We hire out firefighting equipment to refineries, tunnel owners and scrapyards. We need a remote-controlled tracked water cannon robot with a lifting sensor mast, because our customers' crews work too close to the heat. They drive hired machines hard over rubble and hand them back wet.

1. Throw 40 L/s at 8 bar, from level to 60 degrees up and 80 degrees to each side, as jet or fog.
2. Take two 65 mm fire hoses on quick couplings. Keep working on either one alone, drop both on command, and withstand 12 bar.
3. On level wet asphalt, neither tip nor slide at 8 bar in any aim, even if the controller fails.
4. If power fails, hold the aim and let a person move it by hand.
5. Pass a 900 mm doorway with the cannon facing ahead. Be at most 1,750 mm long without hoses, and at most 375 kg.
6. Pull 1.2 kN of hose continuously on level wet asphalt, and reach 1.2 m/s.
7. Run for 2 hours while dragging hoses, at a mean draw of 1,400 W from 48 V.
8. Raise the cameras and gas probe by at least 250 mm, with 5 kg of further instruments.
9. Meet IP65, and cool itself near a fire.
10. Let our depot change tracks and wheels from outside with hand tools, reach the fuses without removing the cannon, and drain the water before frost.
11. We will take 200 a year. Works cost should stay under €24,000 each, with no more than €60,000 of tooling in all.

The maker is a plate-welding and machining shop that buys in its castings. It has no thread grinder, and its gear hob only cuts straight across.

**Design reasoning**

**What the water asks for**

The nozzle's mouth is a ring of 1,190 mm². With 8 bar behind it, water leaves at 40 m/s:

- Flow: 0.95 × 1,190 mm² × 40 m/s = 45 L/s. The rated 40 L/s needs 6.3 bar at the nozzle, which leaves 1.7 bar for losses on the way. Just inside the mouth the ring is only 1,085 mm²; if that sets the flow, 40 L/s needs 7.5 bar, and the 0.5 left is less than one velocity head in the pipe, 0.73 bar. The losses have to be worked out, then the baffle's distance from the barrel, which sets both rings, and the recoil.
- Recoil: 2 × 0.95 × 1,190 mm² × 0.8 MPa = 1.8 kN.

The tilt axis stands 582 mm above the ground. A level jet therefore tips the robot with 1.8 kN × 0.582 m = 1,050 N m. At 5 degrees below level, the lower stop, it is 1,120 N m. I estimate 300 kg, centred 245 mm ahead of the last road wheel. That holds 300 × 9.81 × 0.245 = 720 N m, so an unthrottled low jet would rear the robot up.

**Keeping the nose down**

| Option | Result |
|---|---|
| Ballast in the bow, for a margin of 1.25 | About 100 kg more: 400 kg against 375 |
| Longer tracks, for the same margin | About 250 mm more: 1,810 mm against 1,750 |
| Controller throttles the main valve | Fails with the controller |
| Stop the tilt at 20 degrees | No level jet |
| **Throttle low jets inside the tilt joint** | Less flow below 20 degrees, no added piece |

I take the last. Water enters the tilting tee through a window in a fixed spigot. The window's front lip stands 17 degrees above level, and as the jet drops, the tee's neck passes behind it like a plug cock. I estimate a worst rearing moment of 578 N m, at 15 degrees, which gives the margin of 1.25. Fired sideways, it is about 610 N m against 940. The price is a level jet of about 29 L/s. Sliding needs a friction of about 0.40, and rubber on wet asphalt has about 0.5.

**Fitting the drives between the tracks**

The robot is 808 mm wide over its tracks, and the hull is 426 mm wide inside. Two motors in line with the sprockets would need 2 × (108 + 225) = 666 mm. Even a robot that filled the doorway would have only 518. So the motors lie lengthwise, ahead of right-angle 25:1 reducers.

Each sprocket overhangs two 6207 bearings. At the peak of 240 N m, the belt's pull and preload together load the 35 mm shaft with about 2.4 kN, 58.5 mm beyond the outer bearing: 140 N m, or 33 MPa in bending.

Four sprung wheels a side take the rubble. The last station also takes the jet, so its springs are 70 N/mm against 25 elsewhere.

**Aiming without brakes**

A spur gearbox would need a brake to hold the aim and a way to release it by hand. A worm with a lead angle of 4.5 degrees holds by itself, and a handwheel on its free end moves it. Against the jet, a ratchet goes on the wheel's hexagon. Pan and tilt each use the same 50:1 worm set, which helps the cost aim. The worm wheel is bought, since its throated teeth are beyond the shop's hob. The worm is hardened and polished, as nobody here can grind its thread.

| Drive | Needs | Has |
|---|---|---|
| Sprocket, each | (1,200 N pull + 150 N rolling) / 2 × 0.125 m = 84 N m | 110 N m |
| Pan | 1,800 N × 10 mm offset = 18 N m, plus seals | 0.16 × 15 × 0.85 × 0.42 × 50 = 43 N m, rated 42 |
| Tilt | About 31 N m, plus O-rings; the jet's line meets the axis | 0.16 × 36 × 0.85 × 0.42 × 50 = 103 N m, rated 100 |
| Nozzle sleeve | About 760 N, estimated | 800 N |
| Mast lift | About 10 kg, 100 N | 500 N |
| Hose release | About 1.9 kN with cable friction of 0.1 | 3 kN |

Each swivel runs on two 75 mm bore bearings, 50 mm between centres. The arch from pan to tilt has a 4 mm wall. I estimate 137 MPa at its far end, against a yield of 205. With 12 bar at the inlets it would reach that yield, so it needs the reducing valves below.

**The waterway**

Each inlet has a non-return valve, so one hose can work alone. Behind them come a manifold, a DN65 butterfly valve and 65 mm bore pipe. The rear pipe slides in an O-ring to take up weld shrinkage. At 12 bar that joint pushes with 1.2 MPa × 3,990 mm² = 4.8 kN, which four M8 screws carry into the tail plate.

The arch's bore is about 2,700 mm² at its narrowest, or 15 m/s at 40 L/s. A cooling spray is tapped above the pan swivel, so no hose crosses that axis.

**Materials and processes at 200 a year**

The tooling limit settles the hull: laser-cut plate needs no press tools. Tooling goes to six castings, whose shapes would waste bar or need many welds, and to the tyres' mould. Stainless is mostly kept for the hull and waterway; the mast is painted mild steel.

| Pieces | Material | Process | What it asks of the shape |
|---|---|---|---|
| Hull, side rails, deck | 304 | Laser, brake, TIG | Rail seats milled after welding |
| Mast | S235 | Laser, brake, weld | Open back with a screwed cover |
| Arch, elbow, tee, pan spigot | 304 | Investment casting | Stock on seats and threads |
| Manifold, tilt housing | A356 | Investment casting | Machined bores |
| Arms, brackets | S355 | Laser | Flat plates, reamed axle seats |
| Sprockets | 450 HB wear steel | Laser | Flat, with drilled holes |
| Wheels, nozzle | 6061 | Turning | Round sections |
| Axles | C45 | Turning | Both bearing seats in one chucking |
| Pivot bushes | Phosphor bronze | Turning | Pressed fit |
| Return rollers | Acetal | Turning | Shoulders behind the bearings |
| Tyres | Natural rubber | Moulding | Bonded to the rims |

Tracks, motors, reducers, dampers, valves, couplings, actuators, cameras, radios and the 48 V, 73 Ah battery are bought.

**Leads and cables**

One 13 mm harness crosses the pan axis in a loose loop outside the arch's sweep. The head's leads hang in a rolling loop inside the mast. Fuses, contactor and motor drivers share one tray in the hull, and the motors' leads run down through two slots in it. The stop button cuts the drives without the controller.

**Building and servicing it**

1. Weld and leak-test the hull, mill both rails, then coat.
2. Fit the drives, suspension, wheels and tracks from outside; the gearmotors go in from above.
3. Fit the electrics, pipework and battery, then the inlets and deck.
4. Build the monitor up from its foot, then add mast and head.

With one clamp screw out, the idler comes away and the track lifts off. The rear cover lifts off with the mast on it and opens fuses, board and valve. The battery comes out through the front cover with the monitor panned right.

**Check against the brief**

| Need | Verdict |
|---|---|
| 1. 40 L/s at 8 bar | Missed below about 20 degrees (29 L/s level); above that not shown until the losses are worked out, then to be tested. Ballast up to 375 kg, on stiffer front springs, and a lower lip must raise this; how far, tipping and sliding decide, and the buyer must say if it is enough |
| 1. Aim; jet and fog | Aim met: level to 70 degrees, 90 each side. Sleeve to be tested, with 5 % force in hand by estimate; if it stalls, it needs a stronger actuator |
| 2. Two hoses, either alone, drop, 12 bar | Couplings and non-return valves fitted; release and pressure to be tested |
| 3. Stands at 8 bar | To be tested: margin 1.25 by estimate |
| 4. Holds aim, moves by hand | To be tested; the ratchet for use against the jet comes with the robot |
| 5. Doorway, length | Met without hoses: 808 mm of 900, and about 1,560 of 1,750. With them the doorway isn't shown: they leave 33 degrees outwards, behind rigid reducing valves. That width has to be worked out, and the splay cut if it is too much |
| 5. Mass | 300 kg estimated before the changes in this table; to be weighed with them |
| 6. Pull and speed | Rated torque suffices if the motors stay cool enough in the shut hull, which has to be worked out; grip to be tested; speed met at 1.57 m/s |
| 7. 2 hours | To be tested. A pack of 60 Ah would give 2,880 Wh / 1,400 W = 2.06 h when new, but 1.65 h once aged to 80 %. To serve until then, the pack holds 2 × 1,400 / (0.8 × 48) = 73 Ah. A larger case wouldn't pass the front hatch, so the cells must be dense: 195 round ones of 18 Wh hold 3,510 Wh, take 4.7 L of the case's 10 L and weigh 14 of the pack's 25 kg. Whether they can be laid out round the case's recesses is to be checked with its maker |
| 8. Mast | Travel met: 300 mm. Instruments missed: the lift has the force for 5 kg, and the cradle's cheeks have four 6.6 mm holes to fix them by, but there is no lead for them. The mast must get another one, whose room in the glands has to be worked out |
| 9. IP65, cooling | IP65 to be tested. Cooling missed while the main valve is shut, since the spray runs only while it is open. A second spray, fed ahead of that valve, must cool the robot while it is shut; its flow has to be worked out, and whether the first one's 0.6 L/s is enough |
| 10. Depot work | Access met. Draining missed: only the manifold's left branch has a cock, and water stays above the relief valve under the right one, which must get a cock too. The rest is to be tested |
| 11. Cost, tooling | Not costed yet, which must be done before release; the plate hull, shared worm set and mild-steel mast serve them |

Other weak spots:

- The tilt lip may cavitate below about 10 degrees; a test must show whether that erodes it.
- The middles of the arch and elbow walls lie far from a riser and may be porous, so each gets a pressure test at 18 bar, 1.5 times the 12 that it must withstand.
- Long plates get their edges dressed by hand before coating.
- On a steep slope, staying upright under the jet again depends on the controller. With 12 bar at the inlets it would on the level too: 578 × 12 / 8 = 867 N m against 720. At 15 degrees a second the main valve takes 6 s to shut, too long once the robot rears. So a slope switch must stop the tracks in time without the controller, and shut that valve before they move again; the pitch at which it acts has to be worked out, and tried on rubble. Against 12 bar, two pressure-reducing valves set to 8 bar come with the robot, one for its end of each hose. They carry the couplings that its latches take, and the hoses get none, so no hose goes on without its valve. That they hold 8 bar, and that one alone passes 40 L/s, is to be tested.

The model doesn't have the slope switch yet, nor the reducing valves, the ballast with its springs and lower lip, the second spray, the second drain cock and the instruments' lead; it shows the hoses straight on their couplings. The slope switch and the reducing valves' test hold up its release for safety, the rest because the brief asks for it.

design.py (build123d, millimetres) builds the pieces and their assembly, and ends with product, the parts list, where each made piece names the folder of its shop programs. Its other words: bodies: what moves as one, the first standing still; joins: how the copies of a body hold; joints: a tree, each at 0 in the pose drawn; stops: copies that meet at the end of a range; loops: pins that close a linkage; couples: gears, screws, belts and cables; rolls: how it runs on the floor; springs: their two ends; cables: drawn only; order: each copy with the way it comes from, and how far; show: about six seconds of the product at work; along: threaded on before the wire is fixed; yearly: how many are made in a year; spec: the ratings, loads, sizes and flows of such a product; drives: what moves each axis; tools: tool points with their payload. Part 1 of 6:

FILE: design.py
"""Tracked firefighting robot: welded hull, two rubber tracks on sprung road wheels, 40 L/s water monitor, lifting sensor mast.

The nose points to -x and the left side to -y. Running gear is given by its distance from the centre plane.
"""
import functools
import math

from build123d import *


LOW = (Align.CENTER, Align.CENTER, Align.MIN)
HIGH = (Align.CENTER, Align.CENTER, Align.MAX)
SIDES = (-1, 1)  # left, right
EDGE = 0.5  # lead-in on turned ends, bores and shoulders, and the break on the covers' edges
CLEAR = {3: 3.4, 4: 4.5, 5: 5.5, 6: 6.6, 8: 9, 10: 11, 12: 13.5}
RUNNING, SLIP, LOCATE, ANODISED, SEAL_GAP = 0.06, 0.04, 0.1, 0.16, 0.3  # play: in a bush, in a hub, on a pilot, before hard anodising, where only an O-ring touches
PRESS, SEAT, K6 = 0.06, 0.02, 0.01  # interference: of a bush, of a bearing in its bore, of a bearing on its shaft


def polar(at, length, angle):
    return at[0] + length * math.cos(math.radians(angle)), at[1] + length * math.sin(math.radians(angle))


def circle_of(pcd, count, start=0):
    return [polar((0, 0), pcd / 2, start + 360 * k / count) for k in range(count)]


def corners(dx, dy, at=(0, 0)):
    return [(at[0] + a * dx / 2, at[1] + b * dy / 2) for a in SIDES for b in SIDES]


# ---- Hull
HULL_HALF, SKIN, BEND_R = 217, 4, 6  # width and wall
INSIDE = HULL_HALF - SKIN
FLOOR_Z, FRAME_Z, FRAME_T, GASKET_T, DECK_T = 90, 396, 8, 2, 6
RUBBER_T, THIN_GASKET_T, SEAL_WASHER_T = 2.5, 1, 1  # the deck's rubber is squeezed by a fifth; turned flanges sit on hard gaskets
DECK_SPACER, TAIL_SPACER = (10.5, 20, GASKET_T), (8.4, 16, 1.6)  # washers set in the rubber, through which the screws clamp metal on metal
DECK_Z, DECK_SINK = FRAME_Z + GASKET_T + DECK_T, 13.5
NOSE_X, BROW_X, CHIN_X, BOW_SEAM_X, STEP_X, TAIL_X, TAIL_T = -515, -352, -370, -322, 400, 520, 8
BOW = [(BROW_X, FRAME_Z), (NOSE_X, 292), (NOSE_X, 252), (CHIN_X, FLOOR_Z), (BOW_SEAM_X, FLOOR_Z)]
GLACIS = math.atan2(BOW[0][1] - BOW[1][1], BOW[0][0] - BOW[1][0])
FRAME_X = BROW_X + SKIN * math.sin(GLACIS)
SHELF_Z, TAIL_Z, TAIL_HOOD_HALF = 352, 323, 84
SHELF = [(STEP_X, FRAME_Z), (STEP_X, SHELF_Z), (478, SHELF_Z), (TAIL_X, TAIL_Z)]
NOSE_HOOD_X, NOSE_HOOD_Z, NOSE_HOOD_HALF = -504, 367, 110
LAMPS, LAMP_WAY = [(s * 62, 334) for s in SIDES], 30
HATCHES, HATCH_HALF = [(-332, -210), (14, 376)], 190  # openings under the covers
DECK_SPANS = [(BROW_X + 2, -191), (-189, -13), (-11, STEP_X)]  # front cover, the deck that carries the monitor, rear cover
DECK_ROWS, DECK_SIDE_Y, DECK_END_Y = [(-341, -201), (-170, -32), range(2, 387, 96)], 203, 48
DECK_SCREWS = [[(x, s * DECK_SIDE_Y) for x in row for s in SIDES] + [(x, s * DECK_END_Y) for x in (row[0], row[-1]) for s in SIDES if k != 1] for k, row in enumerate(DECK_ROWS)]
RAIL_T = 15
RAIL_FACE = HULL_HALF + RAIL_T
RAIL = [(-496, 150), (-450, 108), (-300, 108), (-270, 152), (380, 152), (415, 112), (518, 112), (518, 281), (-440, 281), (-496, 185)]
RAIL_SEAM = (-440, 390, 210, 4, 0.8)  # from, to, height, width, depth
RAIL_LOBE, PIVOT_RECESS, DRIVE_RECESS = 74, 2, 1  # the seats that are milled into the welded hull
RUNNER_Y, RUNNER_X, RUNNER_W, RUNNER_T = 60, (BOW_SEAM_X, 390), 30, 10  # floor stiffeners
RUNNER_Z = FLOOR_Z + SKIN + RUNNER_T
TAIL_FITTINGS = {"power": (-150, 290, 22), "charge": (70, 205, 24), "vent": (-60, 205, 12), "release": (0, 185, 20)}  # y, z, thread
STOP_BUTTON, MAST_SOCKET = (422, 52), (420, -50)  # on top of the tail hood
DRAINS, DRAIN_D = [(-190, 0), (440, 0)], 16
TOW_EYES = [(s * 60, 135) for s in SIDES]
ANTENNA_X, ANTENNA_Y = 451, (INSIDE + TAIL_HOOD_HALF) / 2

# ---- Running gear
TRACK_Y, TRACK_W, BAND_T, TREAD_H, TREAD_W = 329, 150, 12, 9, 36
LUGS, LUG_H, LUG_W, LUG_TIP_W, LUG_BASE, LUG_TIP = 41, 22, 30, 22, 26, 13
WHEEL_R, TYRE_T, WHEEL_W, RIM_W, WAIST_R = 56, 8, 88, 26, 24
TYRE_SQUEEZE = 0.6  # a tyre is moulded so much larger than the radius that it runs on under its share of the weight
WHEEL_Y, AXLE_Z = TRACK_Y - WHEEL_W / 2, TREAD_H + BAND_T + WHEEL_R
IDLER, IDLER_R, IDLER_DISH = (-508, 243), 70, (76, 120, 6)
ROLLERS, ROLLER_R = [(-62, 326), (189, 326)], 40
SPROCKET, SPROCKET_R, SPROCKET_T, TEETH = (462, 176), 119, 20, 12
CHEEK_T, CHEEK_GAP, CHEEK_LEAD = 6, 34, (2, 8)  # two cheeks hold the lugs between them
SPOKES, SPROCKET_SLOT, CHEEK_SLOT = 6, (76, 18, 32), (81, 28, 26)  # the long openings between the spokes: radius of their middle, width, degrees from centre to centre of their ends
CHEEK_L = (CHEEK_GAP - SPROCKET_T) / 2 + CHEEK_T
REAR_SPREAD = 7  # each rim of the last wheel stands so much further out, to straddle the cheeks
ARM_Y, ARM_T, ARM_L, ARM_PITCH = 264, 12, 155, 215
CRANK_PIVOT, CRANK_L = (-327, 144), 112
PIVOTS = [CRANK_PIVOT] + [(-243 + k * ARM_PITCH, 172) for k in range(3)]
ARM_DROOP = math.degrees(math.asin((PIVOTS[1][1] - AXLE_Z) / ARM_L))
AXLES = [(CRANK_PIVOT[0] - math.sqrt(CRANK_L**2 - (CRANK_PIVOT[1] - AXLE_Z) ** 2), AXLE_Z)] + [polar(p, ARM_L, -ARM_DROOP) for p in PIVOTS[1:]]
DAMPER_L, DAMPER_Y, BUMP_TRAVEL, DROOP_TRAVEL = 175, 253, 31, 18
DAMPER_LEANS = [20, 87.5, 87.5, 87.5]  # from the lower eye to the upper one
CRANK_EYE = (-402, 192)
LOWER_EYES = [CRANK_EYE] + AXLES[1:]
UPPER_EYES = [polar(p, DAMPER_L, a) for p, a in zip(LOWER_EYES, DAMPER_LEANS)]
EYE_D, EYE_W, EYE_FLANGE = 16, 14, 4
SPRING_TOP, SPRING_L, SPRING_FREE, SPRING_OD, SPRING_WIRE, SPRING_COILS = 22, 85, 103, 38, 5, 7  # 25 N/mm: 440 N as it stands, with 250 N in the track
REAR_SPRING_L, REAR_SPRING_FREE, REAR_WIRE, REAR_COILS, HELPER_L = 102, 111.5, 6.5, 8, 6  # the last station takes the jet: 70 N/mm, 665 N as it stands; a flat helper spring of 2 N/mm, 30 long and shut solid, keeps it seated in droop
SPRING_SEAT, REAR_SEAT = -SPRING_TOP - SPRING_L, -SPRING_TOP - REAR_SPRING_L - HELPER_L  # the lower seats, from the upper eye
BUMP_T, BUMP_D, ROD_D, DAMPER_D = 10, 24, 10, 22
BRACKET_T, BRACKET_BOLTS = 10, corners(27, 36, (-53, -69))  # from the upper eye
BRACKET_EDGES = (-77, -29)
ROLLER_BOLTS = [(s * 13, -85) for s in SIDES]
HUB_D, HUB_PILOT, PIVOT_D, BUSH_OD, BUSH_FLANGE, BUSH_L, THRUST_T = 76, 46, 30, 34, 40, 14, 2
HUB_Y, END_PLAY, PIVOT_FOOT, PIVOT_WASHER_T, PIVOT_CORD, NIPPLE_Y = (238, 288), 0.1, 62, 8, 2.5, 255
PIVOT_END = HUB_Y[1] + THRUST_T + END_PLAY
PIVOT_CAP_L = 26
CAP_T, PIVOT_PCD, WHEEL_PCD, ROLLER_PCD = 3, 58, 52, 42
AXLE_PILOT, AXLE_TAP = 16, 26
B6004, B6002, B6201, B6207, B6815 = (20, 27, 42, 12), (15, 20.4, 32, 9), (12, 18.4, 32, 10), (35, 50, 72, 17), (75, 84, 95, 10)  # bore, inner ring, outside, width
WHEEL_SEATS, ROLLER_SEATS = (4, 64), (4, 69)  # where the bearings begin, from the inner face
LEVER_PIVOT, LEVER_T, JACK_L, ANVIL_Z, ANVIL_T, LEVER_TAIL = (-474, 165), 25, 80, 130, 20, (138, 160)
JACK_X = -440
AXLE_KINDS = {  # the face that it stands on, the length of its pilot, its bearings and their seats, its nut, its collar
    "Wheel axle": (ARM_Y + ARM_T, ARM_T, B6004, WHEEL_SEATS, 16, 26),
    "Idler axle": (RAIL_FACE + LEVER_T, ARM_T, B6004, WHEEL_SEATS, 16, 40),
    "Roller axle": (RAIL_FACE + BRACKET_T, BRACKET_T, B6002, ROLLER_SEATS, 12, 26),
}

# ---- Track drives
DRIVE_PILOT, DRIVE_PCD, DRIVE_FLANGE, DRIVE_FLANGE_T = 83, 100, 116, 12
HOUSING_BOLTS = circle_of(DRIVE_PCD, 6)[1:]  # the housing's own screws, between those of the reducer
DRIVE_SEATS, DRIVE_SEAL_Y, DRIVE_END_Y, SEAL_OD, SEAL_W = (224, 262), 281, 290, 65, 8
SHAFT_Y, SHAFT_TAP, DRIVE_KEYS, DRIVE_KEY = (130, 350), 30, (165, 315), (10, 8, 45, 5)  # DIN 6885 A 10 x 8 x 45, 5 deep in the shaft
SPROCKET_Y, SPROCKET_BORE, SPROCKET_PCD, END_WASHER_T = TRACK_Y - SPROCKET_T / 2, 56, 80, 5
SPROCKET_FLANGE, SPROCKET_FLANGE_T = 100, 14
REDUCER_Y, REDUCER_FLANGE_T, REDUCER_PILOT_L = INSIDE - 1, 16, 4  # it bears on the housing's end, and doesn't touch the hull
REDUCTION, MOTOR_Y, REDUCER_NOSE, MOTOR_L, BRAKE_L, ENCODER_L, MOTOR_BOLTS = 25, 158, 75, 160, 45, 20, corners(90, 90)

# ---- Pipework: 2.5 inch pipe, 73 outside
PIPE_OD, BORE, ELBOW_R = 73, 65, 50  # the run inside the hull
PAN_X, RISER_T, FOOT_D, FOOT_T, FOOT_PCD, FOOT_PILOT = -101, 14, 170, 10, 150, 86
FOOT_NOSE, FOOT_SEAL, FOOT_FLOAT = 8, 4.5, 1.5  # below the frame: the monitor plugs into the riser flange
PIPE_Z = FRAME_Z - FRAME_T - RISER_T - ELBOW_R
VALVE_X, VALVE_L, FLANGE_W, FLANGE_T, FLANGE_BOLTS = 14, 46, 104, 10, corners(76, 76)
VALVE_FLANGE_T, TRANSMITTER_L = 19, 46
TAIL_FLANGE_X, TAIL_FLANGE, TAIL_BOLTS = TAIL_X + TAIL_T + TAIL_SPACER[2], (156, 120), corners(132, 60)
MANIFOLD_X = TAIL_FLANGE_X + FLANGE_T
SLIP_D, SLIP_L, SLIP_REACH, SLIP_LEAD = 71, 32, 14, (1, 4)  # the turned end of the rear pipe, how far it stands in the manifold, and its lead-in
SPLAY, INLET_DROOP, FORK_X, BRANCH_L, BRANCH_OD, BRANCH_ID, MANIFOLD_T = 33, 2, -5, 135, 98, 80, 20
MANIFOLD_FLANGE = (144, 108)
MANIFOLD_PAD, PAD_AT, PAD_T = (24, 40), 90, 1.5  # the oval on each branch
DRAIN_BOSS_D, DRAIN_AT, DRAIN_DROP, COCK_L, RELIEF_L = 26, 74, 56, 38, 52
INLET_THREAD, INLET_ENGAGE, SEAL_RING_T, INLET_L, COLLAR_L, COUPLING_L, COUPLING_THREAD, SWIVEL_D = 85, 18, 12, 228, 58, 48, 90, 75
COLLAR_MOUTH, COLLAR_RAMP, COLLAR_SEAL, COLLAR_SCREW_L = 78, (12, 16), 22, 12  # the set screw lies in a mouth that is wider than the O-ring
INLET_D, INLET_TURNS, CHECK_Z, CHECK_SEAT, CABLE_EYE = 104, (-27, -153), 119, 51, (207, 66)  # each barrel stands as its thread leaves it; the cable eye: angle and place
CHECK_D, CHECK_L, CHECK_BORE, CLAPPER_R, CLAPPER_T, CLAPPER_PIN = 76, 20, 61, 33, 3, (3.2, -3)  # the non-return valve in each barrel
LATCH_PIN, LATCH_W, LATCH_SWING, LATCH_CABLE_X, RELEASE_STROKE = (61, 0), 18, 16, 88, 16
HOOK_TIP, HOOK_RAKE, HOOK_LAND, HOOK_RAMP, HOOK_PLAY = (36.5, 28), 38, 4, 30, 0.3  # the hook reaches 3.5 into the hose's groove; its flank is raked so that the pull passes through the pin
NOSE_D, NOSE_L, NOSE_LEAD, NOSE_GROOVE, LATCH_WINDOW = 80, 34, (6, 5), 14, (22, 45)  # the hose's nose with its lead-in and its groove's width; the window in the coupling's wall
LATCH_STOP, ADJUSTER_L, ADJUSTER_OUT, ADJUSTER_HEAD, SHEATH_D, ROPE_D = (-42, -30), 20, 10, 10, 6, 2.5  # each sheath ends in a hollow M8 screw with 5 of adjustment each way
CORD, GLAND_DEPTH, GLAND_W = 3, 2.4, 4  # O-rings, squeezed by a fifth

# ---- Monitor
PAN, ELEVATION = 30, 53
PAN_STOP, TILT_STOPS = 92, (-5, 72)  # the hard stops; the controller stays 2 degrees inside them
STOP_HEAD, HORN, STOP_RING_T = 8.5, (16, 42, 45, 10), 8  # the pan stops are screw heads; the tee's horn: width, inner and outer reach, length
RING_SCREWS, RING_SCREW_L, RING_SCREW_SINK = (0, 90, 180), 8, 2.5  # set screws peg the stop ring to the spigot
GEAR_Z, GEAR_D, GEAR_HALF, GEAR_PCD, GEAR_ROOM, GEAR_LIP, LIP_T = 55, 134, 27, 120, 108, 90, 3
TILT_DRUM, LOBE_BLEND, WORM_TUBE, TUNNEL_LEAD = 118, 8, 52, (1.4, 2)  # the cast tilt housing; the tunnel's mouths lead the O-rings in at 20 degrees
WHEEL_HUB = (-26, 14)  # the worm wheel with its spacers, between the two swivel bearings
MODULE, WHEEL_TEETH, WHEEL_FACE, HELIX, BACKLASH = 2, 50, 18, 4.4, 0.1  # a stock wheel for 63 centres, 50:1, form ZA to DIN 3975
CENTRES, WORM_LEAD, WORM_R, WORM_L, WORM_SEAT, BOSS_HALF, BOSS_D, BOSS_BEVEL = 63, 6.3, 12.8, 40, 40, 58, 54, 8
WHEEL_PITCH_R, WHEEL_RIM_D, THROAT_R = MODULE * WHEEL_TEETH / 2 / math.cos(math.radians(HELIX)), 106.3, WORM_R - MODULE  # the wheel's rim is hollowed to wrap the worm
SHIM_T, WORM_FLOAT = 1, 0.05  # shims of 0.4 to 1.6 in all, chosen at assembly, set the worm's end float
TIE_BOLTS, WORM_CAP_T, WORM_ENDS, WORM_FLAT, WORM_FLAT_L = [(21.5, 0), (0, 21.5), (0, -21.5)], 6, (-96, 78), 5, 18
TILT_CAN, GEARHEAD, GEARMOTOR_SCREWS = (76, 152, (62, 138)), [(BOSS_D, 14), (60, 18), (60, 50), (76, 54)], (76, 100, 124)  # the can: diameter, length, seams
PAN_CAN = (BOSS_D, 104, (44, 94))  # with two stages of gears it is the smaller
CAP_GLAND, CAP_CORD, WORM_SEAL, WEEP_D = (-3.5, 1.6, 2.7), 2, (22, 5), 3  # groove in the pilots of cap and motor: place, depth, width; lip seal 12 x 22 x 5
HANDWHEEL_D, HANDWHEEL_Z, HANDWHEEL_DISH, HANDWHEEL_HEX, FLUTES = 44, (12, 24), 34, 17, (6, 47, 12)  # flutes: diameter, circle, number
BOSS_SCREWS, CLIP_EYE = [(32, 12), (-32, -12)], (14, 8)  # in the back of the worm's boss, for the bracket; a cable clip's eye, from its screw
JUNCTION, JUNCTION_EARS, EAR_T = (84, 64, 40), [(38, 38), (-38, -38)], 3  # 160 cm3 inside
JUNCTION_AT, JUNCTION_BRACKET_T, JUNCTION_STEP, JUNCTION_TURN = (66, 38, 88), 3, GEAR_HALF + 10, -15  # the pan box on its bracket, and the tilt box on its cover
M20_GLAND, M12_GLAND = (24, 24), (15, 18)  # across flats, length
PAN_GLANDS = [(90, 16, M20_GLAND), (180, 16, M20_GLAND)] + [(0, at, M12_GLAND) for at in (-18, 0, 18)]  # the wall's direction, the place along it: harness, tilt loop, motor, transmitter, spray valve
TILT_GLANDS = [(0, 0, M20_GLAND)] + [(90, at, M12_GLAND) for at in (-20, 2, 24)]  # tilt loop, motor, sleeve actuator, camera
SWIVEL_KEY = (8, 5, 28, 3)  # DIN 6885-3 A 8 x 5 x 28, 3 deep in the spigot
CLIP_T, CLIP_GROOVE, CLIP_WALL = 2.5, 72, 5.1  # spiral ring without lugs in the DIN 471 groove for 75: 82.2 across when seated, 85.2 as it is wound on
RISER_SOCKET, RISER_COLLAR, GEAR_FLANGE_T, RISER_REACH, TILT_REACH, TILT_Z = 15, (86, 19), 8, 80, 95, 178
RISER_Z = GEAR_Z + GEAR_HALF
ARCH = [(0, 0, 16), (26, -35, 51), (20, -83, 81), (-9, -117, 98), (-47, -127, 104), (-81, -112, 100), (-TILT_REACH, -RISER_REACH, TILT_Z - RISER_Z)]  # the middle of the waterway, from the riser's flange
ARCH_LEAN, ARCH_END, ARCH_DRAFT = (26, -19, 32), (0, 1.1, 0), 1  # the ways in which it leaves the socket and meets the tilt spigot
ARCH_ROOT = 14  # the arch's wall runs down into the collar to this height, so that it is whole where it overhangs
ARCH_BORES = [(0, 70, 49), (5, 70, 49), (10, 60, 60), (16, 60, 60), (22, BORE, BORE)]  # even steps along it, and the bore's width and height there: 2,700 mm2 at the least, 15 m/s at 40 L/s
ARCH_PAD, PAD_D, PAD_L = Plane(Pos(4, -105, 135) * Rot(0, 0, 160) * Rot(-10, 0, 0)), 13, 22  # the harness's clip on the arch's shoulder points outwards and a little down
FLANGE_CLIP = Plane(Pos(*polar((0, 0), 59, -105), GEAR_FLANGE_T) * Rot(0, 0, -85))  # where the tilt loop begins
JET_Y, TEE_D, TEE_HALF, JOURNAL_D, WORM_LAG = 10, 92, 58, 80, 10
WINDOW_TEETH, WINDOW_FLOOR = 21, 2  # the tilt spigot's window: its turn in teeth of the worm wheel, and its floor above the axis, which set its front lip 17 degrees above level
TILT_GEAR_Y, TEE_BLEND = TEE_HALF + GEAR_HALF, 8
TEE_SEALS, TEE_LEAD, PILOT_L, TEE_GAP, TEE_BAND, TILT_COVER_FLOOR = 41, (3, 5), 2.5, 0.6, 49, 8
RISER_MOUTH = [(85, -PILOT_L), (85, 0.5), (78, 0.5), (B6815[0] + SEAL_GAP, 5), (B6815[0] + SEAL_GAP, RISER_SOCKET)]  # clears the circlip, leads the O-ring in past the weep hole, seals
NH_D, NH_PITCH, NECK_THREAD, NOZZLE_GASKET_T = 77.9, 25.4 / 7.5, (72, 92), 3  # 2.5 inch NH fire hose thread
NUT_Z, NUT_D, NUT_BORE, NUT_GROOVE, BASE_FLANGE_Z, BASE_NECK = (62, 109), 98, 88, 91.5, (90, 102), 76  # the nozzle's swivel nut
BASE_Z, BASE_D, BASE_FLAT, SPIDER_Z, SPIDER_T, SPIDER_D, BARREL_THREAD = (114, 190), 96, 44, 149, 15, 72, 76
BARREL_D, BARREL_END, BARREL_SEAL, SLEEVE_Z, SLEEVE_STROKE, SLEEVE_PIN, SLEEVE_FLAT, FOG_TEETH = 84, 338, 320, (263, 386), 30, 275, 56, 24
SLEEVE_RING_D, SLEEVE_LUG, SLEEVE_TAP, ROD_EYE_H = 104, 20, 11, 17  # the lug for the rod, with its blind hole
FOG_SLOT, FOG = (8, 4), 120  # FOG: the angle of the widest cone
NOZZLE_LOCKS = [(PIPE_OD, 68), (NUT_BORE - ANODISED, 96)]  # the diameter that each set screw bears on, and where
GUIDE_BANDS, GUIDE_BAND = (272, 331), (1.5, 6.3)
STEM_D, STEM_END, BAFFLE_Z, BAFFLE_D, BAFFLE_HUB, BAFFLE_TAP = 16, SPIDER_Z - 13, (324, 350), 72, (28, 332), 20
PUSHER_SCREWS, PUSHER_AXIS, PUSHER_H, PUSHER_SINK = corners(28, 20, (0, 132)), 63, 40, 2
CAMERA_D, HEAD_CAMERA_L, NOZZLE_CAMERA_L, CAMERA_FOOT, CAMERA_SCREWS = 76, 86, 102, 41, (22, 62)  # screws: from the back
CAMERA_ARM_T, CAMERA_AT, CAMERA_ARM_SCREWS = 5, (134, 68), (122, 142)
CAMERA_GLAND_L = 18
G_HALF, G_PITCH, G_ENGAGE, SPRAY_BOSS, SPRAY_BOSS_D, SPRAY_POST_L, SPRAY_PIPE, SPRAY_PIPE_L, SPRAY_VALVE_L = 20.96, 1.814, 13, 90, 30, 82, (10, 21.3), 136, 56  # G1/2
G_QUARTER, G_QUARTER_PITCH, PORT_TAP, GAUGE_PORT_Z = 13.16, 1.337, 9, 34  # G1/4 ports
G_EIGHTH, G_EIGHTH_PITCH, SPRAY_DISC, FOG_NOZZLES = 9.73, 0.907, (54, 14, 30), 6  # the number of nozzles
DECK_SOCKET, HARNESS_D, TILT_LOOP_D = (-46, -177), 13, 12

# ---- Mast
MAST_Y, MAST_W, MAST_SKIN, MAST_X, MAST_FLARE, MAST_TOP = -138, 90, 4, (268, 383), (244, 865), 977  # its place across the deck, width and wall
MAST_FOOT, MAST_FOOT_T, MAST_TOP_T = (208, 396, -55, 80), 10, 6
MAST_Z = DECK_Z + MAST_FOOT_T
MAST_SCREWS = [(250, -41), (222, -41), (222, 12), (222, 65), (300, 65), (378, 65)]
WINDOWS, WINDOW_X, WINDOW_H, WINDOW_RISE = (602, 725, 848), (276, 322), 30, 24
COVER_T, COVER_GAP, COVER_LEG, COVER_SCREWS = 2, 0.3, 20, (545, 675, 805, 935)
ROD_GUIDE, TUBE_PLAY, RIB_X, RIB_Z = 22.3, 0.3, (318, 382), 903
ANCHOR_Z, ANCHOR_X, BUNG_L, TUBE_MOUTH = 780, 308, 8, (2.4, 4)  # the head's leads are gripped at both ends, and the tube's mouth is belled
ANCHOR_GLAND, MAST_CORNER, LOOP_R, LOOP_DROP = (323, -25), (374, -31), 24, 66  # where they rise again, where they run down, their loop and how far it hangs below the tube
MAST_ENTRY = Plane((MAST_X[1] + COVER_T + 2, -14, 468), x_dir=(0, 1, 0), z_dir=(1, 0, 0))  # the gland on the mast's back
ROD_X, TUBE_X, TUBE_D, TUBE_WALL, TUBE_L, LIFT_PIN_Z, LIFT_RANGE = 295, 351, 38, 2, 480, 434, (-60, 240)
GUIDE_D, GUIDE_L, GUIDE_FLAT, GUIDE_SCREWS, ROD_CAP_T, ROD_CAP_SCREWS = 48, 90, 30, [(TUBE_X, s * 31) for s in SIDES], 25, [(268, s * 20) for s in SIDES]
PLATFORM_X, PLATFORM_Z, PLATFORM_T, PLATFORM_W, ROD_SINK = (230, 396), 1089, 32, 80, (18, 11)
POST_L, POSTS = 29, [(x, s * 28) for x in (288, TUBE_X) for s in SIDES]
HEAD_X, HEAD_L, HEAD_W, HEAD_T, HEAD_H, HEAD_GAP = 286, 184, 92, 3, 90, 13
CLINCH_D, GROMMET_D, GROMMETS = 8.7, 14, [(s * 20, -s * 24) for s in SIDES]
INSTRUMENT_HOLES = [(s * 46, 76) for s in SIDES]  # through both cheeks of the cradle, beside the cameras' tops, for further instruments
HEAD_Z = PLATFORM_Z + PLATFORM_T + POST_L

# ---- Electrics
BATTERY_X, BATTERY_W, BATTERY_H, BATTERY_SCREWS_X, BATTERY_PLUG_Y = (-325, -217), 372, 270, (-311, -231), -136
RELEASE_X, RELEASE_SCREWS_X, RELEASE_ROD_L, RELEASE_CABLES = (-90, 60), (-66, 36), 26, (118, 8, 28)  # the cables: where their sheaths end, half their spacing, their height
PROBE_X, FLOOR_FOOT = 120, 4
TRAY_X, TRAY_HALF, TRAY_T, PILLAR_L, MOUNT_L, PILLARS_X = (62, 366), 180, 4, 120, 15, (80, 340)
TRAY_Z = RUNNER_Z + PILLAR_L + MOUNT_L + TRAY_T
UNITS = {  # length, width and height over the feet, and where each stands on the tray
    "driver": ((140, 84, 40), [(290, s * 135) for s in SIDES]),
    "contactor": ((76, 50, 58), [(104, -148)]),
    "fuse": ((84, 30, 30), [(140, -102)]),
    "small fuse": ((60, 18, 24), [(100, 86)]),
    "radio": ((96, 44, 24), [(146, -52), (146, 0)]),
    "12 V": ((84, 44, 22), [(146, 52)]),
    "24 V": ((120, 76, 32), [(130, 135)]),
    "level": ((60, 30, 16), [(182, -148)]),
}
UNIT_FOOT, UNIT_EAR, PLUG_L, SOCKET_L = 3, 12, 40, 18
BOARD_AT, BOARD, BOARD_T, BOARD_HOLES, STANDOFF_L = (285, 0), (150, 100), 1.6, corners(140, 90), 8
PLUGS = {  # the control board's sockets
    "pan": (-52, -42), "tilt": (-28, -42), "sleeve": (-4, -42), "lift": (20, -42), "release": (44, -42),
    "supply": (-50, 42), "lamps": (-24, 42), "spray": (-10, 42), "contactor": (4, 42), "stop": (18, 42), "level": (35, 42), "bus": (53, 42),
    "radio": (-68, -8), "valve": (68, -26), "gas": (68, -9), "pressure": (68, 6), "leak": (68, 21),
}
TRAY_WAYS = [(250, s * 72) for s in SIDES]
SHIELD_X, SHIELD_HALF, SHIELD_T, SHIELD_POSTS, SHIELD_POST_L = (96, 372), 63, 2, corners(144, 114, (284, 0)), 35
FUSE_SHIELD, FUSE_SHIELD_T, FUSE_SHIELD_POSTS, FUSE_SHIELD_POST_L = (56, 186, -184, -60), 3, [(116, -81), (158, -81), (158, -174)], 60


# ---------------------------------------------------------------- Sketches that many pieces share
def outline(points, radius=0, plane=Plane.XY):
    """A closed outline. A point's third figure is its own corner radius."""
    area = sum(a[0] * b[1] - b[0] * a[1] for a, b in zip(points, points[1:] + points[:1]))
    points = points if area > 0 else points[::-1]
    with BuildSketch(plane) as sketch:
        Polygon(*[p[:2] for p in points], align=None)
        for p in points:
            if r := p[2] if len(p) > 2 else radius:
                fillet(sketch.vertices().sort_by_distance((*p[:2], 0))[0], r)
    return sketch.sketch


def half_section(points, plane=Plane.XZ, edge=EDGE):
    """Half section of a turned piece from (diameter, z), anticlockwise. Square edges that face an open end get a lead-in; a third figure rounds the corner."""
    ring, out = [Vector(p[0] / 2, p[1]) for p in points], []
    sides = list(zip(ring, ring[1:] + ring[:1]))
    for point, before, (here, after) in zip(points, ring[-1:] + ring[:-1], sides):
        a, b = here - before, after - here
        square = edge and here.X > 0 and abs(a.dot(b)) < 1e-9 and a.cross(b).Z > 0 and min(a.length, b.length) > 2.5 * edge
        face = a if abs(a.Y) < 1e-9 else b
        r, way = here.X + (-0.1 if face is a else 0.1) * math.copysign(1, face.X), -math.copysign(1, face.X)
        shut = any((p.X - r) * (q.X - r) < 0 and (p.Y + q.Y - 2 * here.Y) * way > 1e-6 for p, q in sides)
        ends = [here - a.normalized() * edge, here + b.normalized() * edge] if square and not shut else [here]
        out += [(p.X, p.Y, *point[2:]) for p in ends]
    return outline(out, plane=plane)


def tube_section(bore, outside, z0, z1, edge=EDGE):
    return half_section([(bore, z0), (outside, z0), (outside, z1), (bore, z1)], edge=edge)


def gland(d, z, depth=GLAND_DEPTH, width=GLAND_W):
    """The points of an O-ring groove in a shaft of diameter d, centred at z."""
    return groove(d, d - 2 * depth, z - width / 2, z + width / 2)


def groove(d, root, z0, z1):
    return [(d, z0), (root, z0), (root, z1), (d, z1)]


def wrap(discs):
    """The arcs and straights of a taut band laid anticlockwise round discs (centre, radius)."""
    normals = [math.degrees(math.atan2(b[1] - a[1], b[0] - a[0]) - math.acos((ra - rb) / math.dist(a, b))) for (a, ra), (b, rb) in zip(discs, discs[1:] + discs[:1])]
    edges = []
    for k, (centre, r) in enumerate(discs):
        start, (onward, r2) = normals[k - 1], discs[(k + 1) % len(discs)]
        sweep = (normals[k] - start) % 360
        if sweep < 359.99 and sweep > 0.01:
            edges.append(Edge.make_three_point_arc(*[polar(centre, r, start + sweep * f) for f in (0, 0.5, 1)]))
        edges.append(Edge.make_line(polar(centre, r, normals[k]), polar(onward, r2, normals[k])))
    return edges


def wrapped(discs):
    return Face(Wire(wrap(discs)))


def folded(line, thickness, radius, plane):
    """Section of a bent sheet whose one face follows the line; the metal lies on the line's left."""
    ways = [(Vector(b) - Vector(a)).normalized() for a, b in zip(line, line[1:])]
    near, far = [], []
    for point, a, b in zip(line, ways[:1] + ways, ways + ways[-1:]):
        turn = a.cross(b).Z
        back = Vector(point) + Vector(-a.Y - b.Y, a.X + b.X) * (thickness / (1 + a.dot(b)))
        near.append((*point, radius + thickness * (turn > 0) if abs(turn) > 1e-6 else 0))
        far.append((back.X, back.Y, radius + thickness * (turn < 0) if abs(turn) > 1e-6 else 0))
    return outline(near + far[::-1], plane=plane)


def drill(d, points, plane=Plane.XY, depth=None):
    """Holes into the piece that is being built, against the plane's normal: through, or blind."""
    with Locations(plane), Locations(*points):
        if depth is None:
            Cylinder(d / 2, 2000, mode=Mode.SUBTRACT)
        else:
            Cylinder(d / 2, depth, align=HIGH, mode=Mode.SUBTRACT)


def radial(r, angle, z):
    """On the side of a piece that is turned about z, looking out."""
    return Plane((*polar((0, 0), r, angle), z), x_dir=(0, 0, 1), z_dir=(*polar((0, 0), 1, angle), 0))


# ---------------------------------------------------------------- Hull: stainless plate, TIG welded
def make_hull_side():
    with BuildPart() as part:
        bow = [BOW[0]] + [(*p, BEND_R + SKIN) for p in BOW[1:-1]]
        extrude(outline(bow + [(TAIL_X, FLOOR_Z), SHELF[3], (*SHELF[2], BEND_R + SKIN), (*SHELF[1], BEND_R), SHELF[0]]), SKIN)
        drill(DRIVE_PILOT + 2, [SPROCKET])
        with Locations(SPROCKET):
            drill(CLEAR[8], circle_of(DRIVE_PCD, 6, 30))
    return part.part


def bracket_bolts():
    return [(eye[0] + x, eye[1] + z) for eye in UPPER_EYES[1:] for x, z in BRACKET_BOLTS]


def roller_bolts():
    return [(at[0] + x, at[1] + z) for at in ROLLERS for x, z in ROLLER_BOLTS]


def rail_outline():
    with BuildSketch() as sketch:
        add(outline(RAIL, 8))
        with Locations(*PIVOTS[1:]):
            Circle(RAIL_LOBE / 2)
    return sketch.sketch


def make_side_rail():
    """The left one. It carries the whole running gear on seats that are machined after welding; the hull side behind it closes its tapped holes."""
    with BuildPart() as part:
        face, (x0, x1, z, width, depth) = Plane.XY.offset(RAIL_T), RAIL_SEAM
        extrude(rail_outline(), RAIL_T)
        with BuildSketch(face), Locations(((x0 + x1) / 2, z)):
            SlotCenterToCenter(x1 - x0, width)
        extrude(amount=-depth, mode=Mode.SUBTRACT)
        drill(DRIVE_PILOT, [SPROCKET])
        drill(DRIVE_FLANGE + 2, [SPROCKET], face, DRIVE_RECESS)
        drill(PIVOT_FOOT, PIVOTS, face, PIVOT_RECESS)
        with Locations(SPROCKET):
            drill(CLEAR[8], circle_of(DRIVE_PCD, 6, 30))
            drill(8, HOUSING_BOLTS)
        drill(12, PIVOTS + [LEVER_PIVOT])
        drill(CLEAR[10], UPPER_EYES)
        drill(8, bracket_bolts() + roller_bolts())
    return part.part


def make_right_side_rail():
    with BuildPart() as part:
        add(make_side_rail())
        mirror(about=Plane.XY.offset(RAIL_T / 2), mode=Mode.REPLACE)
    return part.part


def make_anvil():
    with BuildPart() as part:
        extrude(outline(corners(30, 16)[:2] + corners(30, 16)[:1:-1], 2), ANVIL_T)
    return part.part


def on_glacis(x):
    return BOW[1][1] + (x - NOSE_X) * math.tan(GLACIS)


def make_bow_plate():
    with BuildPart() as part:
        extrude(folded(BOW, SKIN, BEND_R, Plane.XZ), INSIDE, both=True)
        glacis = Plane((-465, 0, on_glacis(-465)), x_dir=(0, 1, 0), z_dir=(-math.sin(GLACIS), 0, math.cos(GLACIS)))
        drill(LAMP_WAY, [(0, 0)], glacis, SKIN)
    return part.part


def make_floor_plate():
    with BuildPart() as part:
        Box(TAIL_X - BOW_SEAM_X, 2 * INSIDE, SKIN, align=(Align.MIN, Align.CENTER, Align.MIN))
        drill(DRAIN_D, [(x - BOW_SEAM_X, y) for x, y in DRAINS])
    return part.part


def make_floor_runner():
    with BuildPart() as part:
        with Locations((RUNNER_X[0], 0)):
            Box(RUNNER_X[1] - RUNNER_X[0], RUNNER_W, RUNNER_T, align=(Align.MIN, Align.CENTER, Align.MIN))
        drill(8, [(x, 0) for x in BATTERY_SCREWS_X])
        drill(6, [(x, 0) for x in (*PILLARS_X, *RELEASE_SCREWS_X, PROBE_X)])
    return part.part


def make_tail_plate():
    """Drawn in y and z."""
    with BuildPart() as part:
        half = [(HULL_HALF, FLOOR_Z), (HULL_HALF, TAIL_Z), (TAIL_HOOD_HALF, TAIL_Z), (TAIL_HOOD_HALF, FRAME_Z, BEND_R + SKIN)]
        extrude(outline(half + [(-p[0], *p[1:]) for p in half[::-1]]), TAIL_T)
        with BuildSketch(), Locations((0, PIPE_Z)):
            RectangleRounded(FLANGE_W + 2, FLANGE_W + 2, 10)
        extrude(amount=TAIL_T, mode=Mode.SUBTRACT)
        drill(CLEAR[10], [(y, PIPE_Z + z) for y, z in TAIL_BOLTS])  # wide, so that the tail flange centres itself on the pipe
        drill(12, TOW_EYES)
        for y, z, thread in TAIL_FITTINGS.values():
            drill(thread, [(y, z)])
    return part.part


def make_shelf():
    with BuildPart() as part:
        extrude(folded(SHELF[::-1], SKIN, BEND_R, Plane.XZ), (INSIDE - TAIL_HOOD_HALF) / 2, both=True)
        drill(16, [(ANTENNA_X, 0)])
    return part.part


def make_tail_hood():
    with BuildPart() as part:
        line = [(TAIL_HOOD_HALF, TAIL_Z - 8), (TAIL_HOOD_HALF, FRAME_Z), (-TAIL_HOOD_HALF, FRAME_Z), (-TAIL_HOOD_HALF, TAIL_Z - 8)]
        extrude(folded(line, SKIN, BEND_R, Plane.YZ), TAIL_X - STEP_X + SKIN)
        with Locations((SKIN - STEP_X, 0)):
            drill(22, [STOP_BUTTON])
            drill(20, [MAST_SOCKET])
    return part.part


def nose_hood_line():
    """From where the hood's top meets the glacis to where its front stands on it."""
    return [(NOSE_X + (NOSE_HOOD_Z - SKIN - BOW[1][1]) / math.tan(GLACIS), NOSE_HOOD_Z), (NOSE_HOOD_X, NOSE_HOOD_Z), (NOSE_HOOD_X, on_glacis(NOSE_HOOD_X + SKIN))]


def make_nose_hood():
    with BuildPart() as part:
        extrude(folded(nose_hood_line(), SKIN, BEND_R, Plane.XZ), NOSE_HOOD_HALF - SKIN, both=True)
        drill(20, LAMPS, Plane.YZ)
    return part.part


def make_nose_cheek():
    with BuildPart() as part:
        top = nose_hood_line()[0]
        extrude(outline([top, (NOSE_HOOD_X, NOSE_HOOD_Z, BEND_R + SKIN), (NOSE_HOOD_X, on_glacis(NOSE_HOOD_X)), (top[0], top[1] - SKIN)]), SKIN)
    return part.part


def foot_bolts():
    return [(PAN_X + x, y) for x, y in circle_of(FOOT_PCD, 6, PAN)]


def hatches():
    with BuildSketch() as sketch:
        for x0, x1 in HATCHES:
            with Locations(((x0 + x1) / 2, 0)):
                RectangleRounded(x1 - x0, 2 * HATCH_HALF, 10)
    return sketch.sketch


def deck_blank(k):
    (x0, x1), y = DECK_SPANS[k], HULL_HALF
    return outline([(x0, -y), (x1, -y), (x1, y), (x0, y)], 5)


def drill_for_monitor(socket=24):
    """Frame, gasket and deck share the holes for the monitor's foot and the harness socket."""
    drill(FOOT_PILOT + 0.5, [(PAN_X, 0)])
    drill(CLEAR[8], foot_bolts())
    drill(socket, [DECK_SOCKET])


def make_deck_frame():
    """The bridge between its two openings is the monitor's support."""
    with BuildPart() as part:
        with Locations((FRAME_X, 0)):
            Box(STEP_X - SKIN - FRAME_X, 2 * INSIDE, FRAME_T, align=(Align.MIN, Align.CENTER, Align.MIN))
        extrude(hatches(), FRAME_T, mode=Mode.SUBTRACT)
        drill(6, sum(DECK_SCREWS, []))
        drill_for_monitor()
    return part.part


def make_deck_gasket():
    with BuildPart() as part:
        extrude(deck_blank(1), RUBBER_T)
        drill(CLEAR[6], DECK_SCREWS[1])
        drill(DECK_SPACER[1], foot_bolts())
        drill_for_monitor()
    return part.part


def make_cover_gasket(k):
    with BuildPart() as part:
        extrude(deck_blank(k), RUBBER_T)
        extrude(hatches(), RUBBER_T, mode=Mode.SUBTRACT)
        drill(CLEAR[6], DECK_SCREWS[k])
    return part.part


def make_front_gasket():
    return make_cover_gasket(0)


def make_rear_gasket():
    return make_cover_gasket(2)


def make_deck_plate(k):
    with BuildPart() as part:
        extrude(deck_blank(k), DECK_T)
        chamfer(part.faces().sort_by(Axis.Z)[-1].outer_wire().edges(), EDGE)
        with Locations(Plane.XY.offset(DECK_T)), Locations(*DECK_SCREWS[k]):
            CounterSinkHole(CLEAR[6] / 2, DECK_SINK / 2, counter_sink_angle=90)
    return part.part


def make_front_cover():
    """The battery's hatch."""
    return make_deck_plate(0)


def make_deck():
    with BuildPart() as part:
        add(make_deck_plate(1))
        drill_for_monitor(20)
    return part.part


def make_rear_cover():
    """With the mast's plug drawn it lifts off, mast and all, and opens fuses, board and valve while the monitor stays on."""
    with BuildPart() as part:
        add(make_deck_plate(2))
        drill(6, [(x, MAST_Y + y) for x, y in MAST_SCREWS])
    return part.part

# ---------------------------------------------------------------- Track and sprocket
def track_discs(grown):
    """The wheels that the belt wraps, from the sprocket on over the top."""
    wheels = [(SPROCKET, SPROCKET_R), (ROLLERS[1], ROLLER_R), (ROLLERS[0], ROLLER_R), (IDLER, IDLER_R), (AXLES[0], WHEEL_R), (AXLES[3], WHEEL_R)]
    return [(centre, r + grown) for centre, r in wheels]


def along_track(shift):
    """One place a pitch on the belt's cord line: x along the belt, y inwards. The first lies in the middle of the sprocket's wrap."""
    edges = wrap(track_discs(BAND_T / 2))
    length, places = sum(e.length for e in edges), []
    for k in range(LUGS):
        run = (edges[0].length / 2 + (k + shift) * length / LUGS) % length
        for edge in edges:
            if run <= edge.length:
                way = edge.tangent_at(run / edge.length)
                places.append(Location(edge.position_at(run / edge.length), math.degrees(math.atan2(way.Y, way.X))))
                break
            run -= edge.length
    return places


def track_half(shift):
    """The belt with one row of tread bars."""
    with BuildSketch() as sketch:
        with Locations(*along_track(shift)), Locations((0, -BAND_T / 2 - 4)):
            Trapezoid(TREAD_W + 4, TREAD_H + 10, 75, rotation=180)
        add(wrapped(track_discs(BAND_T + TREAD_H)), mode=Mode.INTERSECT)
        add(wrapped(track_discs(BAND_T)))
        add(wrapped(track_discs(0)), mode=Mode.SUBTRACT)
    return sketch.sketch


def make_track():
    """Bought endless belt with staggered tread bars and a central row of tapered drive lugs. Steel cords hold its pitch (0.1 % at the peak pull of 1.9 kN), and a bar across each lug keeps it flat."""
    with BuildPart() as lug:
        tip = BAND_T / 2 + LUG_H
        extrude(outline([(-LUG_BASE / 2, 2), (LUG_BASE / 2, 2), (LUG_TIP / 2, tip, 4), (-LUG_TIP / 2, tip, 4)]), LUG_W, both=True)
        half = [(0, LUG_W / 2), (BAND_T, LUG_W / 2), (tip + 1, LUG_TIP_W / 2)]
        extrude(outline(half + [(y, -z) for y, z in half[::-1]], plane=Plane.YZ), LUG_BASE, both=True, mode=Mode.INTERSECT)
    with BuildPart() as part:
        extrude(track_half(0.25), TRACK_W / 2, dir=(0, 0, 1))
        extrude(track_half(0.75), TRACK_W / 2, dir=(0, 0, -1))
        with Locations(*along_track(0)):
            add(lug.part)
    return part.part


def spoke_openings(radius, width, sweep):
    """A spoke stands under every second tooth."""
    with BuildSketch() as sketch, PolarLocations(0, SPOKES, 180 / SPOKES):
        SlotArc(Edge.make_three_point_arc(*[polar((0, 0), radius, f * sweep / 2) for f in (-1, 0, 1)]), width)
    return sketch.sketch


def make_sprocket():
    with BuildPart() as part:
        with BuildSketch():
            Circle(SPROCKET_R)
            root = SPROCKET_R - LUG_H - 2
            with PolarLocations(0, TEETH, 180 / TEETH):
                add(outline([(root, -10, 6), (SPROCKET_R + 4, -20), (SPROCKET_R + 4, 20), (root, 10, 6)]), mode=Mode.SUBTRACT)
            add(spoke_openings(*SPROCKET_SLOT), mode=Mode.SUBTRACT)
        extrude(amount=SPROCKET_T)
        drill(SPROCKET_BORE + 0.4, [(0, 0)])
        drill(CLEAR[8], circle_of(SPROCKET_PCD, 6))
    return part.part


def cheek_section():
    d, bore, face, (lead, reach) = 2 * SPROCKET_R, SPROCKET_BORE + 0.4, CHEEK_L - CHEEK_T, CHEEK_LEAD
    return half_section([(bore, 0), (SPROCKET_FLANGE, 0), (SPROCKET_FLANGE, face), (d - 2 * reach, face), (d, face + lead), (d, CHEEK_L), (bore, CHEEK_L)])


def make_sprocket_cheek():
    """One on each side of the sprocket (z = 0). Its rim carries the belt, its bevel leads the lugs in, and its openings let grit out of the pockets."""
    with BuildPart() as part:
        revolve(cheek_section(), Axis.Z)
        extrude(spoke_openings(*CHEEK_SLOT), CHEEK_L, both=True, mode=Mode.SUBTRACT)
        drill(CLEAR[8], circle_of(SPROCKET_PCD, 6))
    return part.part


def keyway(bore, key):
    """The slot that a key wants in a hub, along +x."""
    width, height, _, sunk = key
    reach = bore / 2 - sunk + height + 0.3
    return outline([(0, -width / 2), (reach, -width / 2), (reach, width / 2), (0, width / 2)])


def keyseat(d, z, key):
    """The floor of a key's seat in a shaft, on its +x side."""
    with BuildSketch(Plane.YZ.offset(d / 2 - key[3])) as sketch, Locations((0, z)):
        SlotOverall(key[2], key[0], rotation=90)
    return sketch.sketch


def make_key(d, key):
    with BuildPart() as part:
        extrude(keyseat(d, 0, key), key[1])
    return part.part


def make_sprocket_hub():
    """Like shaft and housing it is drawn at its distance from the centre plane."""
    with BuildPart() as part:
        y0, y1, bore, neck = DRIVE_SEATS[1] + B6207[3], SHAFT_Y[1] + 1, B6207[0] + SLIP, B6207[1]
        seat = SPROCKET_Y - CHEEK_L
        flange = [(neck, seat - SPROCKET_FLANGE_T), (SPROCKET_FLANGE, seat - SPROCKET_FLANGE_T), (SPROCKET_FLANGE, seat), (SPROCKET_BORE, seat)]
        revolve(half_section([(bore, y0), (neck, y0), *flange, (SPROCKET_BORE, y1), (bore, y1)]), Axis.Z)
        extrude(keyway(B6207[0], DRIVE_KEY), y1, mode=Mode.SUBTRACT)
        drill(8, circle_of(SPROCKET_PCD, 6))
    return part.part


def make_drive_shaft():
    with BuildPart() as part:
        d, (y0, y1), collar = B6207[0] + K6, SHAFT_Y, (DRIVE_SEATS[0] + B6207[3], DRIVE_SEATS[1])
        revolve(half_section([(0, y0), (d, y0), *groove(d, 44, *collar), (d, y1), (0, y1)]), Axis.Z)
        drill(12, [(0, 0)], Plane.XY.offset(y1), SHAFT_TAP)
        for y in DRIVE_KEYS:
            extrude(keyseat(B6207[0], y, DRIVE_KEY), DRIVE_KEY[1], mode=Mode.SUBTRACT)
    return part.part


def make_drive_housing():
    """One bore holds both bearings and the reducer's pilot, so shaft and hollow shaft run in line whatever the hull does."""
    with BuildPart() as part:
        y0, seat, pilot, shoulder, flange = REDUCER_Y, B6207[2] - SEAT, DRIVE_PILOT - LOCATE, DRIVE_SEATS[1] + B6207[3], RAIL_FACE - DRIVE_RECESS + THIN_GASKET_T
        outside = [(pilot, y0), (pilot, flange), (DRIVE_FLANGE, flange), (DRIVE_FLANGE, RAIL_FACE + DRIVE_FLANGE_T), (83, RAIL_FACE + DRIVE_FLANGE_T), (83, DRIVE_END_Y)]
        inside = [(seat, y0), *groove(seat, 75, DRIVE_SEATS[0] - CLIP_T - 0.15, DRIVE_SEATS[0]), (seat, shoulder), (SEAL_OD, shoulder), (SEAL_OD, DRIVE_END_Y)]
        revolve(half_section(outside + inside[::-1]), Axis.Z)
        drill(CLEAR[8], circle_of(DRIVE_PCD, 6, 30) + HOUSING_BOLTS)
    return part.part


def make_disc(d, thickness, holes=(), hole=0):
    """Hub caps, end washers and flat seals."""
    with BuildPart() as part:
        Cylinder(d / 2, thickness, align=LOW)
        drill(hole, holes)
    return part.part


def make_flange_gasket(d, bore, bolts):
    with BuildPart() as part:
        add(make_disc(d, THIN_GASKET_T, bolts, CLEAR[8]))
        drill(bore, [(0, 0)])
    return part.part


def make_drive_gasket():
    return make_flange_gasket(DRIVE_FLANGE, DRIVE_PILOT + 0.5, circle_of(DRIVE_PCD, 6, 30) + HOUSING_BOLTS)


def make_foot_gasket():
    return make_flange_gasket(FOOT_D, FOOT_PILOT + 0.5, circle_of(FOOT_PCD, 6))


def make_end_washer():
    return make_disc(50, END_WASHER_T, [(0, 0)], CLEAR[12])


# ---------------------------------------------------------------- Suspension
def from_point(origin, point):
    return point[0] - origin[0], point[1] - origin[1]


def make_swing_arm():
    with BuildPart() as part:
        with BuildSketch():
            Circle(HUB_D / 2)
            add(wrapped([((0, 0), 22), ((ARM_L, 0), 18)]))
        extrude(amount=ARM_T)
        drill(HUB_PILOT + 0.3, [(0, 0)])
        drill(CLEAR[6], circle_of(PIVOT_PCD, 4, 45))
        drill(AXLE_PILOT, [(ARM_L, 0)])
    return part.part


def make_bell_crank():
    with BuildPart() as part:
        axle, eye = from_point(CRANK_PIVOT, AXLES[0]), from_point(CRANK_PIVOT, CRANK_EYE)
        with BuildSketch():
            Circle(HUB_D / 2)
            add(outline([(0, 14), (eye[0] + 22, eye[1] - 14, 10), (eye[0] + 8, eye[1] + 16, 14), (eye[0] - 20, eye[1] + 12, 14), (axle[0] - 22, axle[1] - 24, 19), (axle[0] + 26, axle[1] - 16, 19), (axle[0] + 40, -26, 16), (0, -24)]))
        extrude(amount=ARM_T)
        drill(HUB_PILOT + 0.3, [(0, 0)])
        drill(CLEAR[6], circle_of(PIVOT_PCD, 4, 45))
        drill(AXLE_PILOT, [axle])
        drill(10, [eye])
    return part.part


def make_pivot_hub():
    """Its nose reaches on through the arm, so the bushes stand 38 apart: 15 MPa at the 270 N m of a skid turn on the bump stop. Grease enters between them."""
    with BuildPart() as part:
        y0, y1 = HUB_Y
        revolve(half_section([(BUSH_OD, y0), (HUB_D, y0), (HUB_D, ARM_Y), (HUB_PILOT, ARM_Y), (HUB_PILOT, y1), (BUSH_OD, y1)]), Axis.Z)
        drill(6, circle_of(PIVOT_PCD, 4, 45), Plane.XY.offset(ARM_Y), 16)
        drill(6, [(0, 0)], radial(HUB_D / 2, 0, NIPPLE_Y), 8)
        drill(5, [(0, 0)], radial(HUB_D / 2, 0, NIPPLE_Y), HUB_D / 2)
    return part.part


def make_pivot_bush():
    """Its bore closes to size as it is pressed in."""
    with BuildPart() as part:
        bore, d = PIVOT_D + PRESS, BUSH_OD + PRESS
        revolve(half_section([(bore, -THRUST_T), (BUSH_FLANGE, -THRUST_T), (BUSH_FLANGE, 0), (d, 0), (d, BUSH_L), (bore, BUSH_L)]), Axis.Z)
    return part.part


def make_pivot_sleeve():
    """Its broad foot is piloted in the rail; under the screw's 45 kN it stays down to 360 N m."""
    with BuildPart() as part:
        y0, shoulder, foot, d = RAIL_FACE - PIVOT_RECESS, HUB_Y[0] - THRUST_T - END_PLAY, PIVOT_FOOT - LOCATE, PIVOT_D - SLIP
        revolve(half_section([(13, y0), (foot, y0), (foot, shoulder), (d, shoulder), (d, PIVOT_END), (13, PIVOT_END)]), Axis.Z)
    return part.part


def make_pivot_washer():
    with BuildPart() as part:
        revolve(half_section([(13, 0), (BUSH_FLANGE, 0), (BUSH_FLANGE, PIVOT_WASHER_T), (27, PIVOT_WASHER_T), (13, PIVOT_WASHER_T - 7)]), Axis.Z)
    return part.part


def make_pivot_cap():
    """A cup over the hub's nose: it clamps the arm, and shuts the grease in."""
    with BuildPart() as part:
        bore, floor = HUB_PILOT + 0.3, PIVOT_CAP_L - CAP_T
        revolve(half_section([(bore, 0), (HUB_D, 0), (HUB_D, PIVOT_CAP_L), (0, PIVOT_CAP_L), (0, floor), (bore, floor)]), Axis.Z)
        drill(CLEAR[6], circle_of(PIVOT_PCD, 4, 45))
    return part.part


def make_wheel_cap():
    return make_disc(WHEEL_PCD + 16, CAP_T, circle_of(WHEEL_PCD, 4, 45), CLEAR[5])


def make_roller_cap():
    return make_disc(ROLLER_PCD + 14, CAP_T, circle_of(ROLLER_PCD, 4, 45), CLEAR[4])


def make_twin_wheel(radius, waist, bearing, grip, seats, way, pcd, screw, dish, spread=0):
    """Two rims that straddle the track's lugs, bored from both ends for a pair of bearings. grip: their interference; a shoulder holds each outer ring as well."""
    with BuildPart() as part:
        d, seat = 2 * radius, bearing[2] - grip
        z0, z1, well = -spread, WHEEL_W + spread, pcd + 20
        outside = [(d, z0), *groove(d, 2 * waist, z0 + RIM_W, z1 - RIM_W), (d, z1)]
        inside = [(seat, 0), *groove(seat, way, seats[0] + bearing[3], seats[1]), (seat, WHEEL_W)]
        if spread:
            inside = [(well, z0), (well, 0), *inside, (well, WHEEL_W), (well, z1)]
        revolve(half_section(outside + inside[::-1]), Axis.Z)
        if dish:
            with BuildSketch(Plane.XY.offset(WHEEL_W)):
                Circle(dish[1] / 2)
                Circle(dish[0] / 2, mode=Mode.SUBTRACT)
            extrude(amount=-dish[2], mode=Mode.SUBTRACT)
        drill(screw, circle_of(pcd, 4, 45), Plane.XY.offset(WHEEL_W), 3 * screw)
    return part.part


def make_road_wheel():
    return make_twin_wheel(WHEEL_R - TYRE_T, WAIST_R, B6004, SEAT, WHEEL_SEATS, 36, WHEEL_PCD, 5, None)
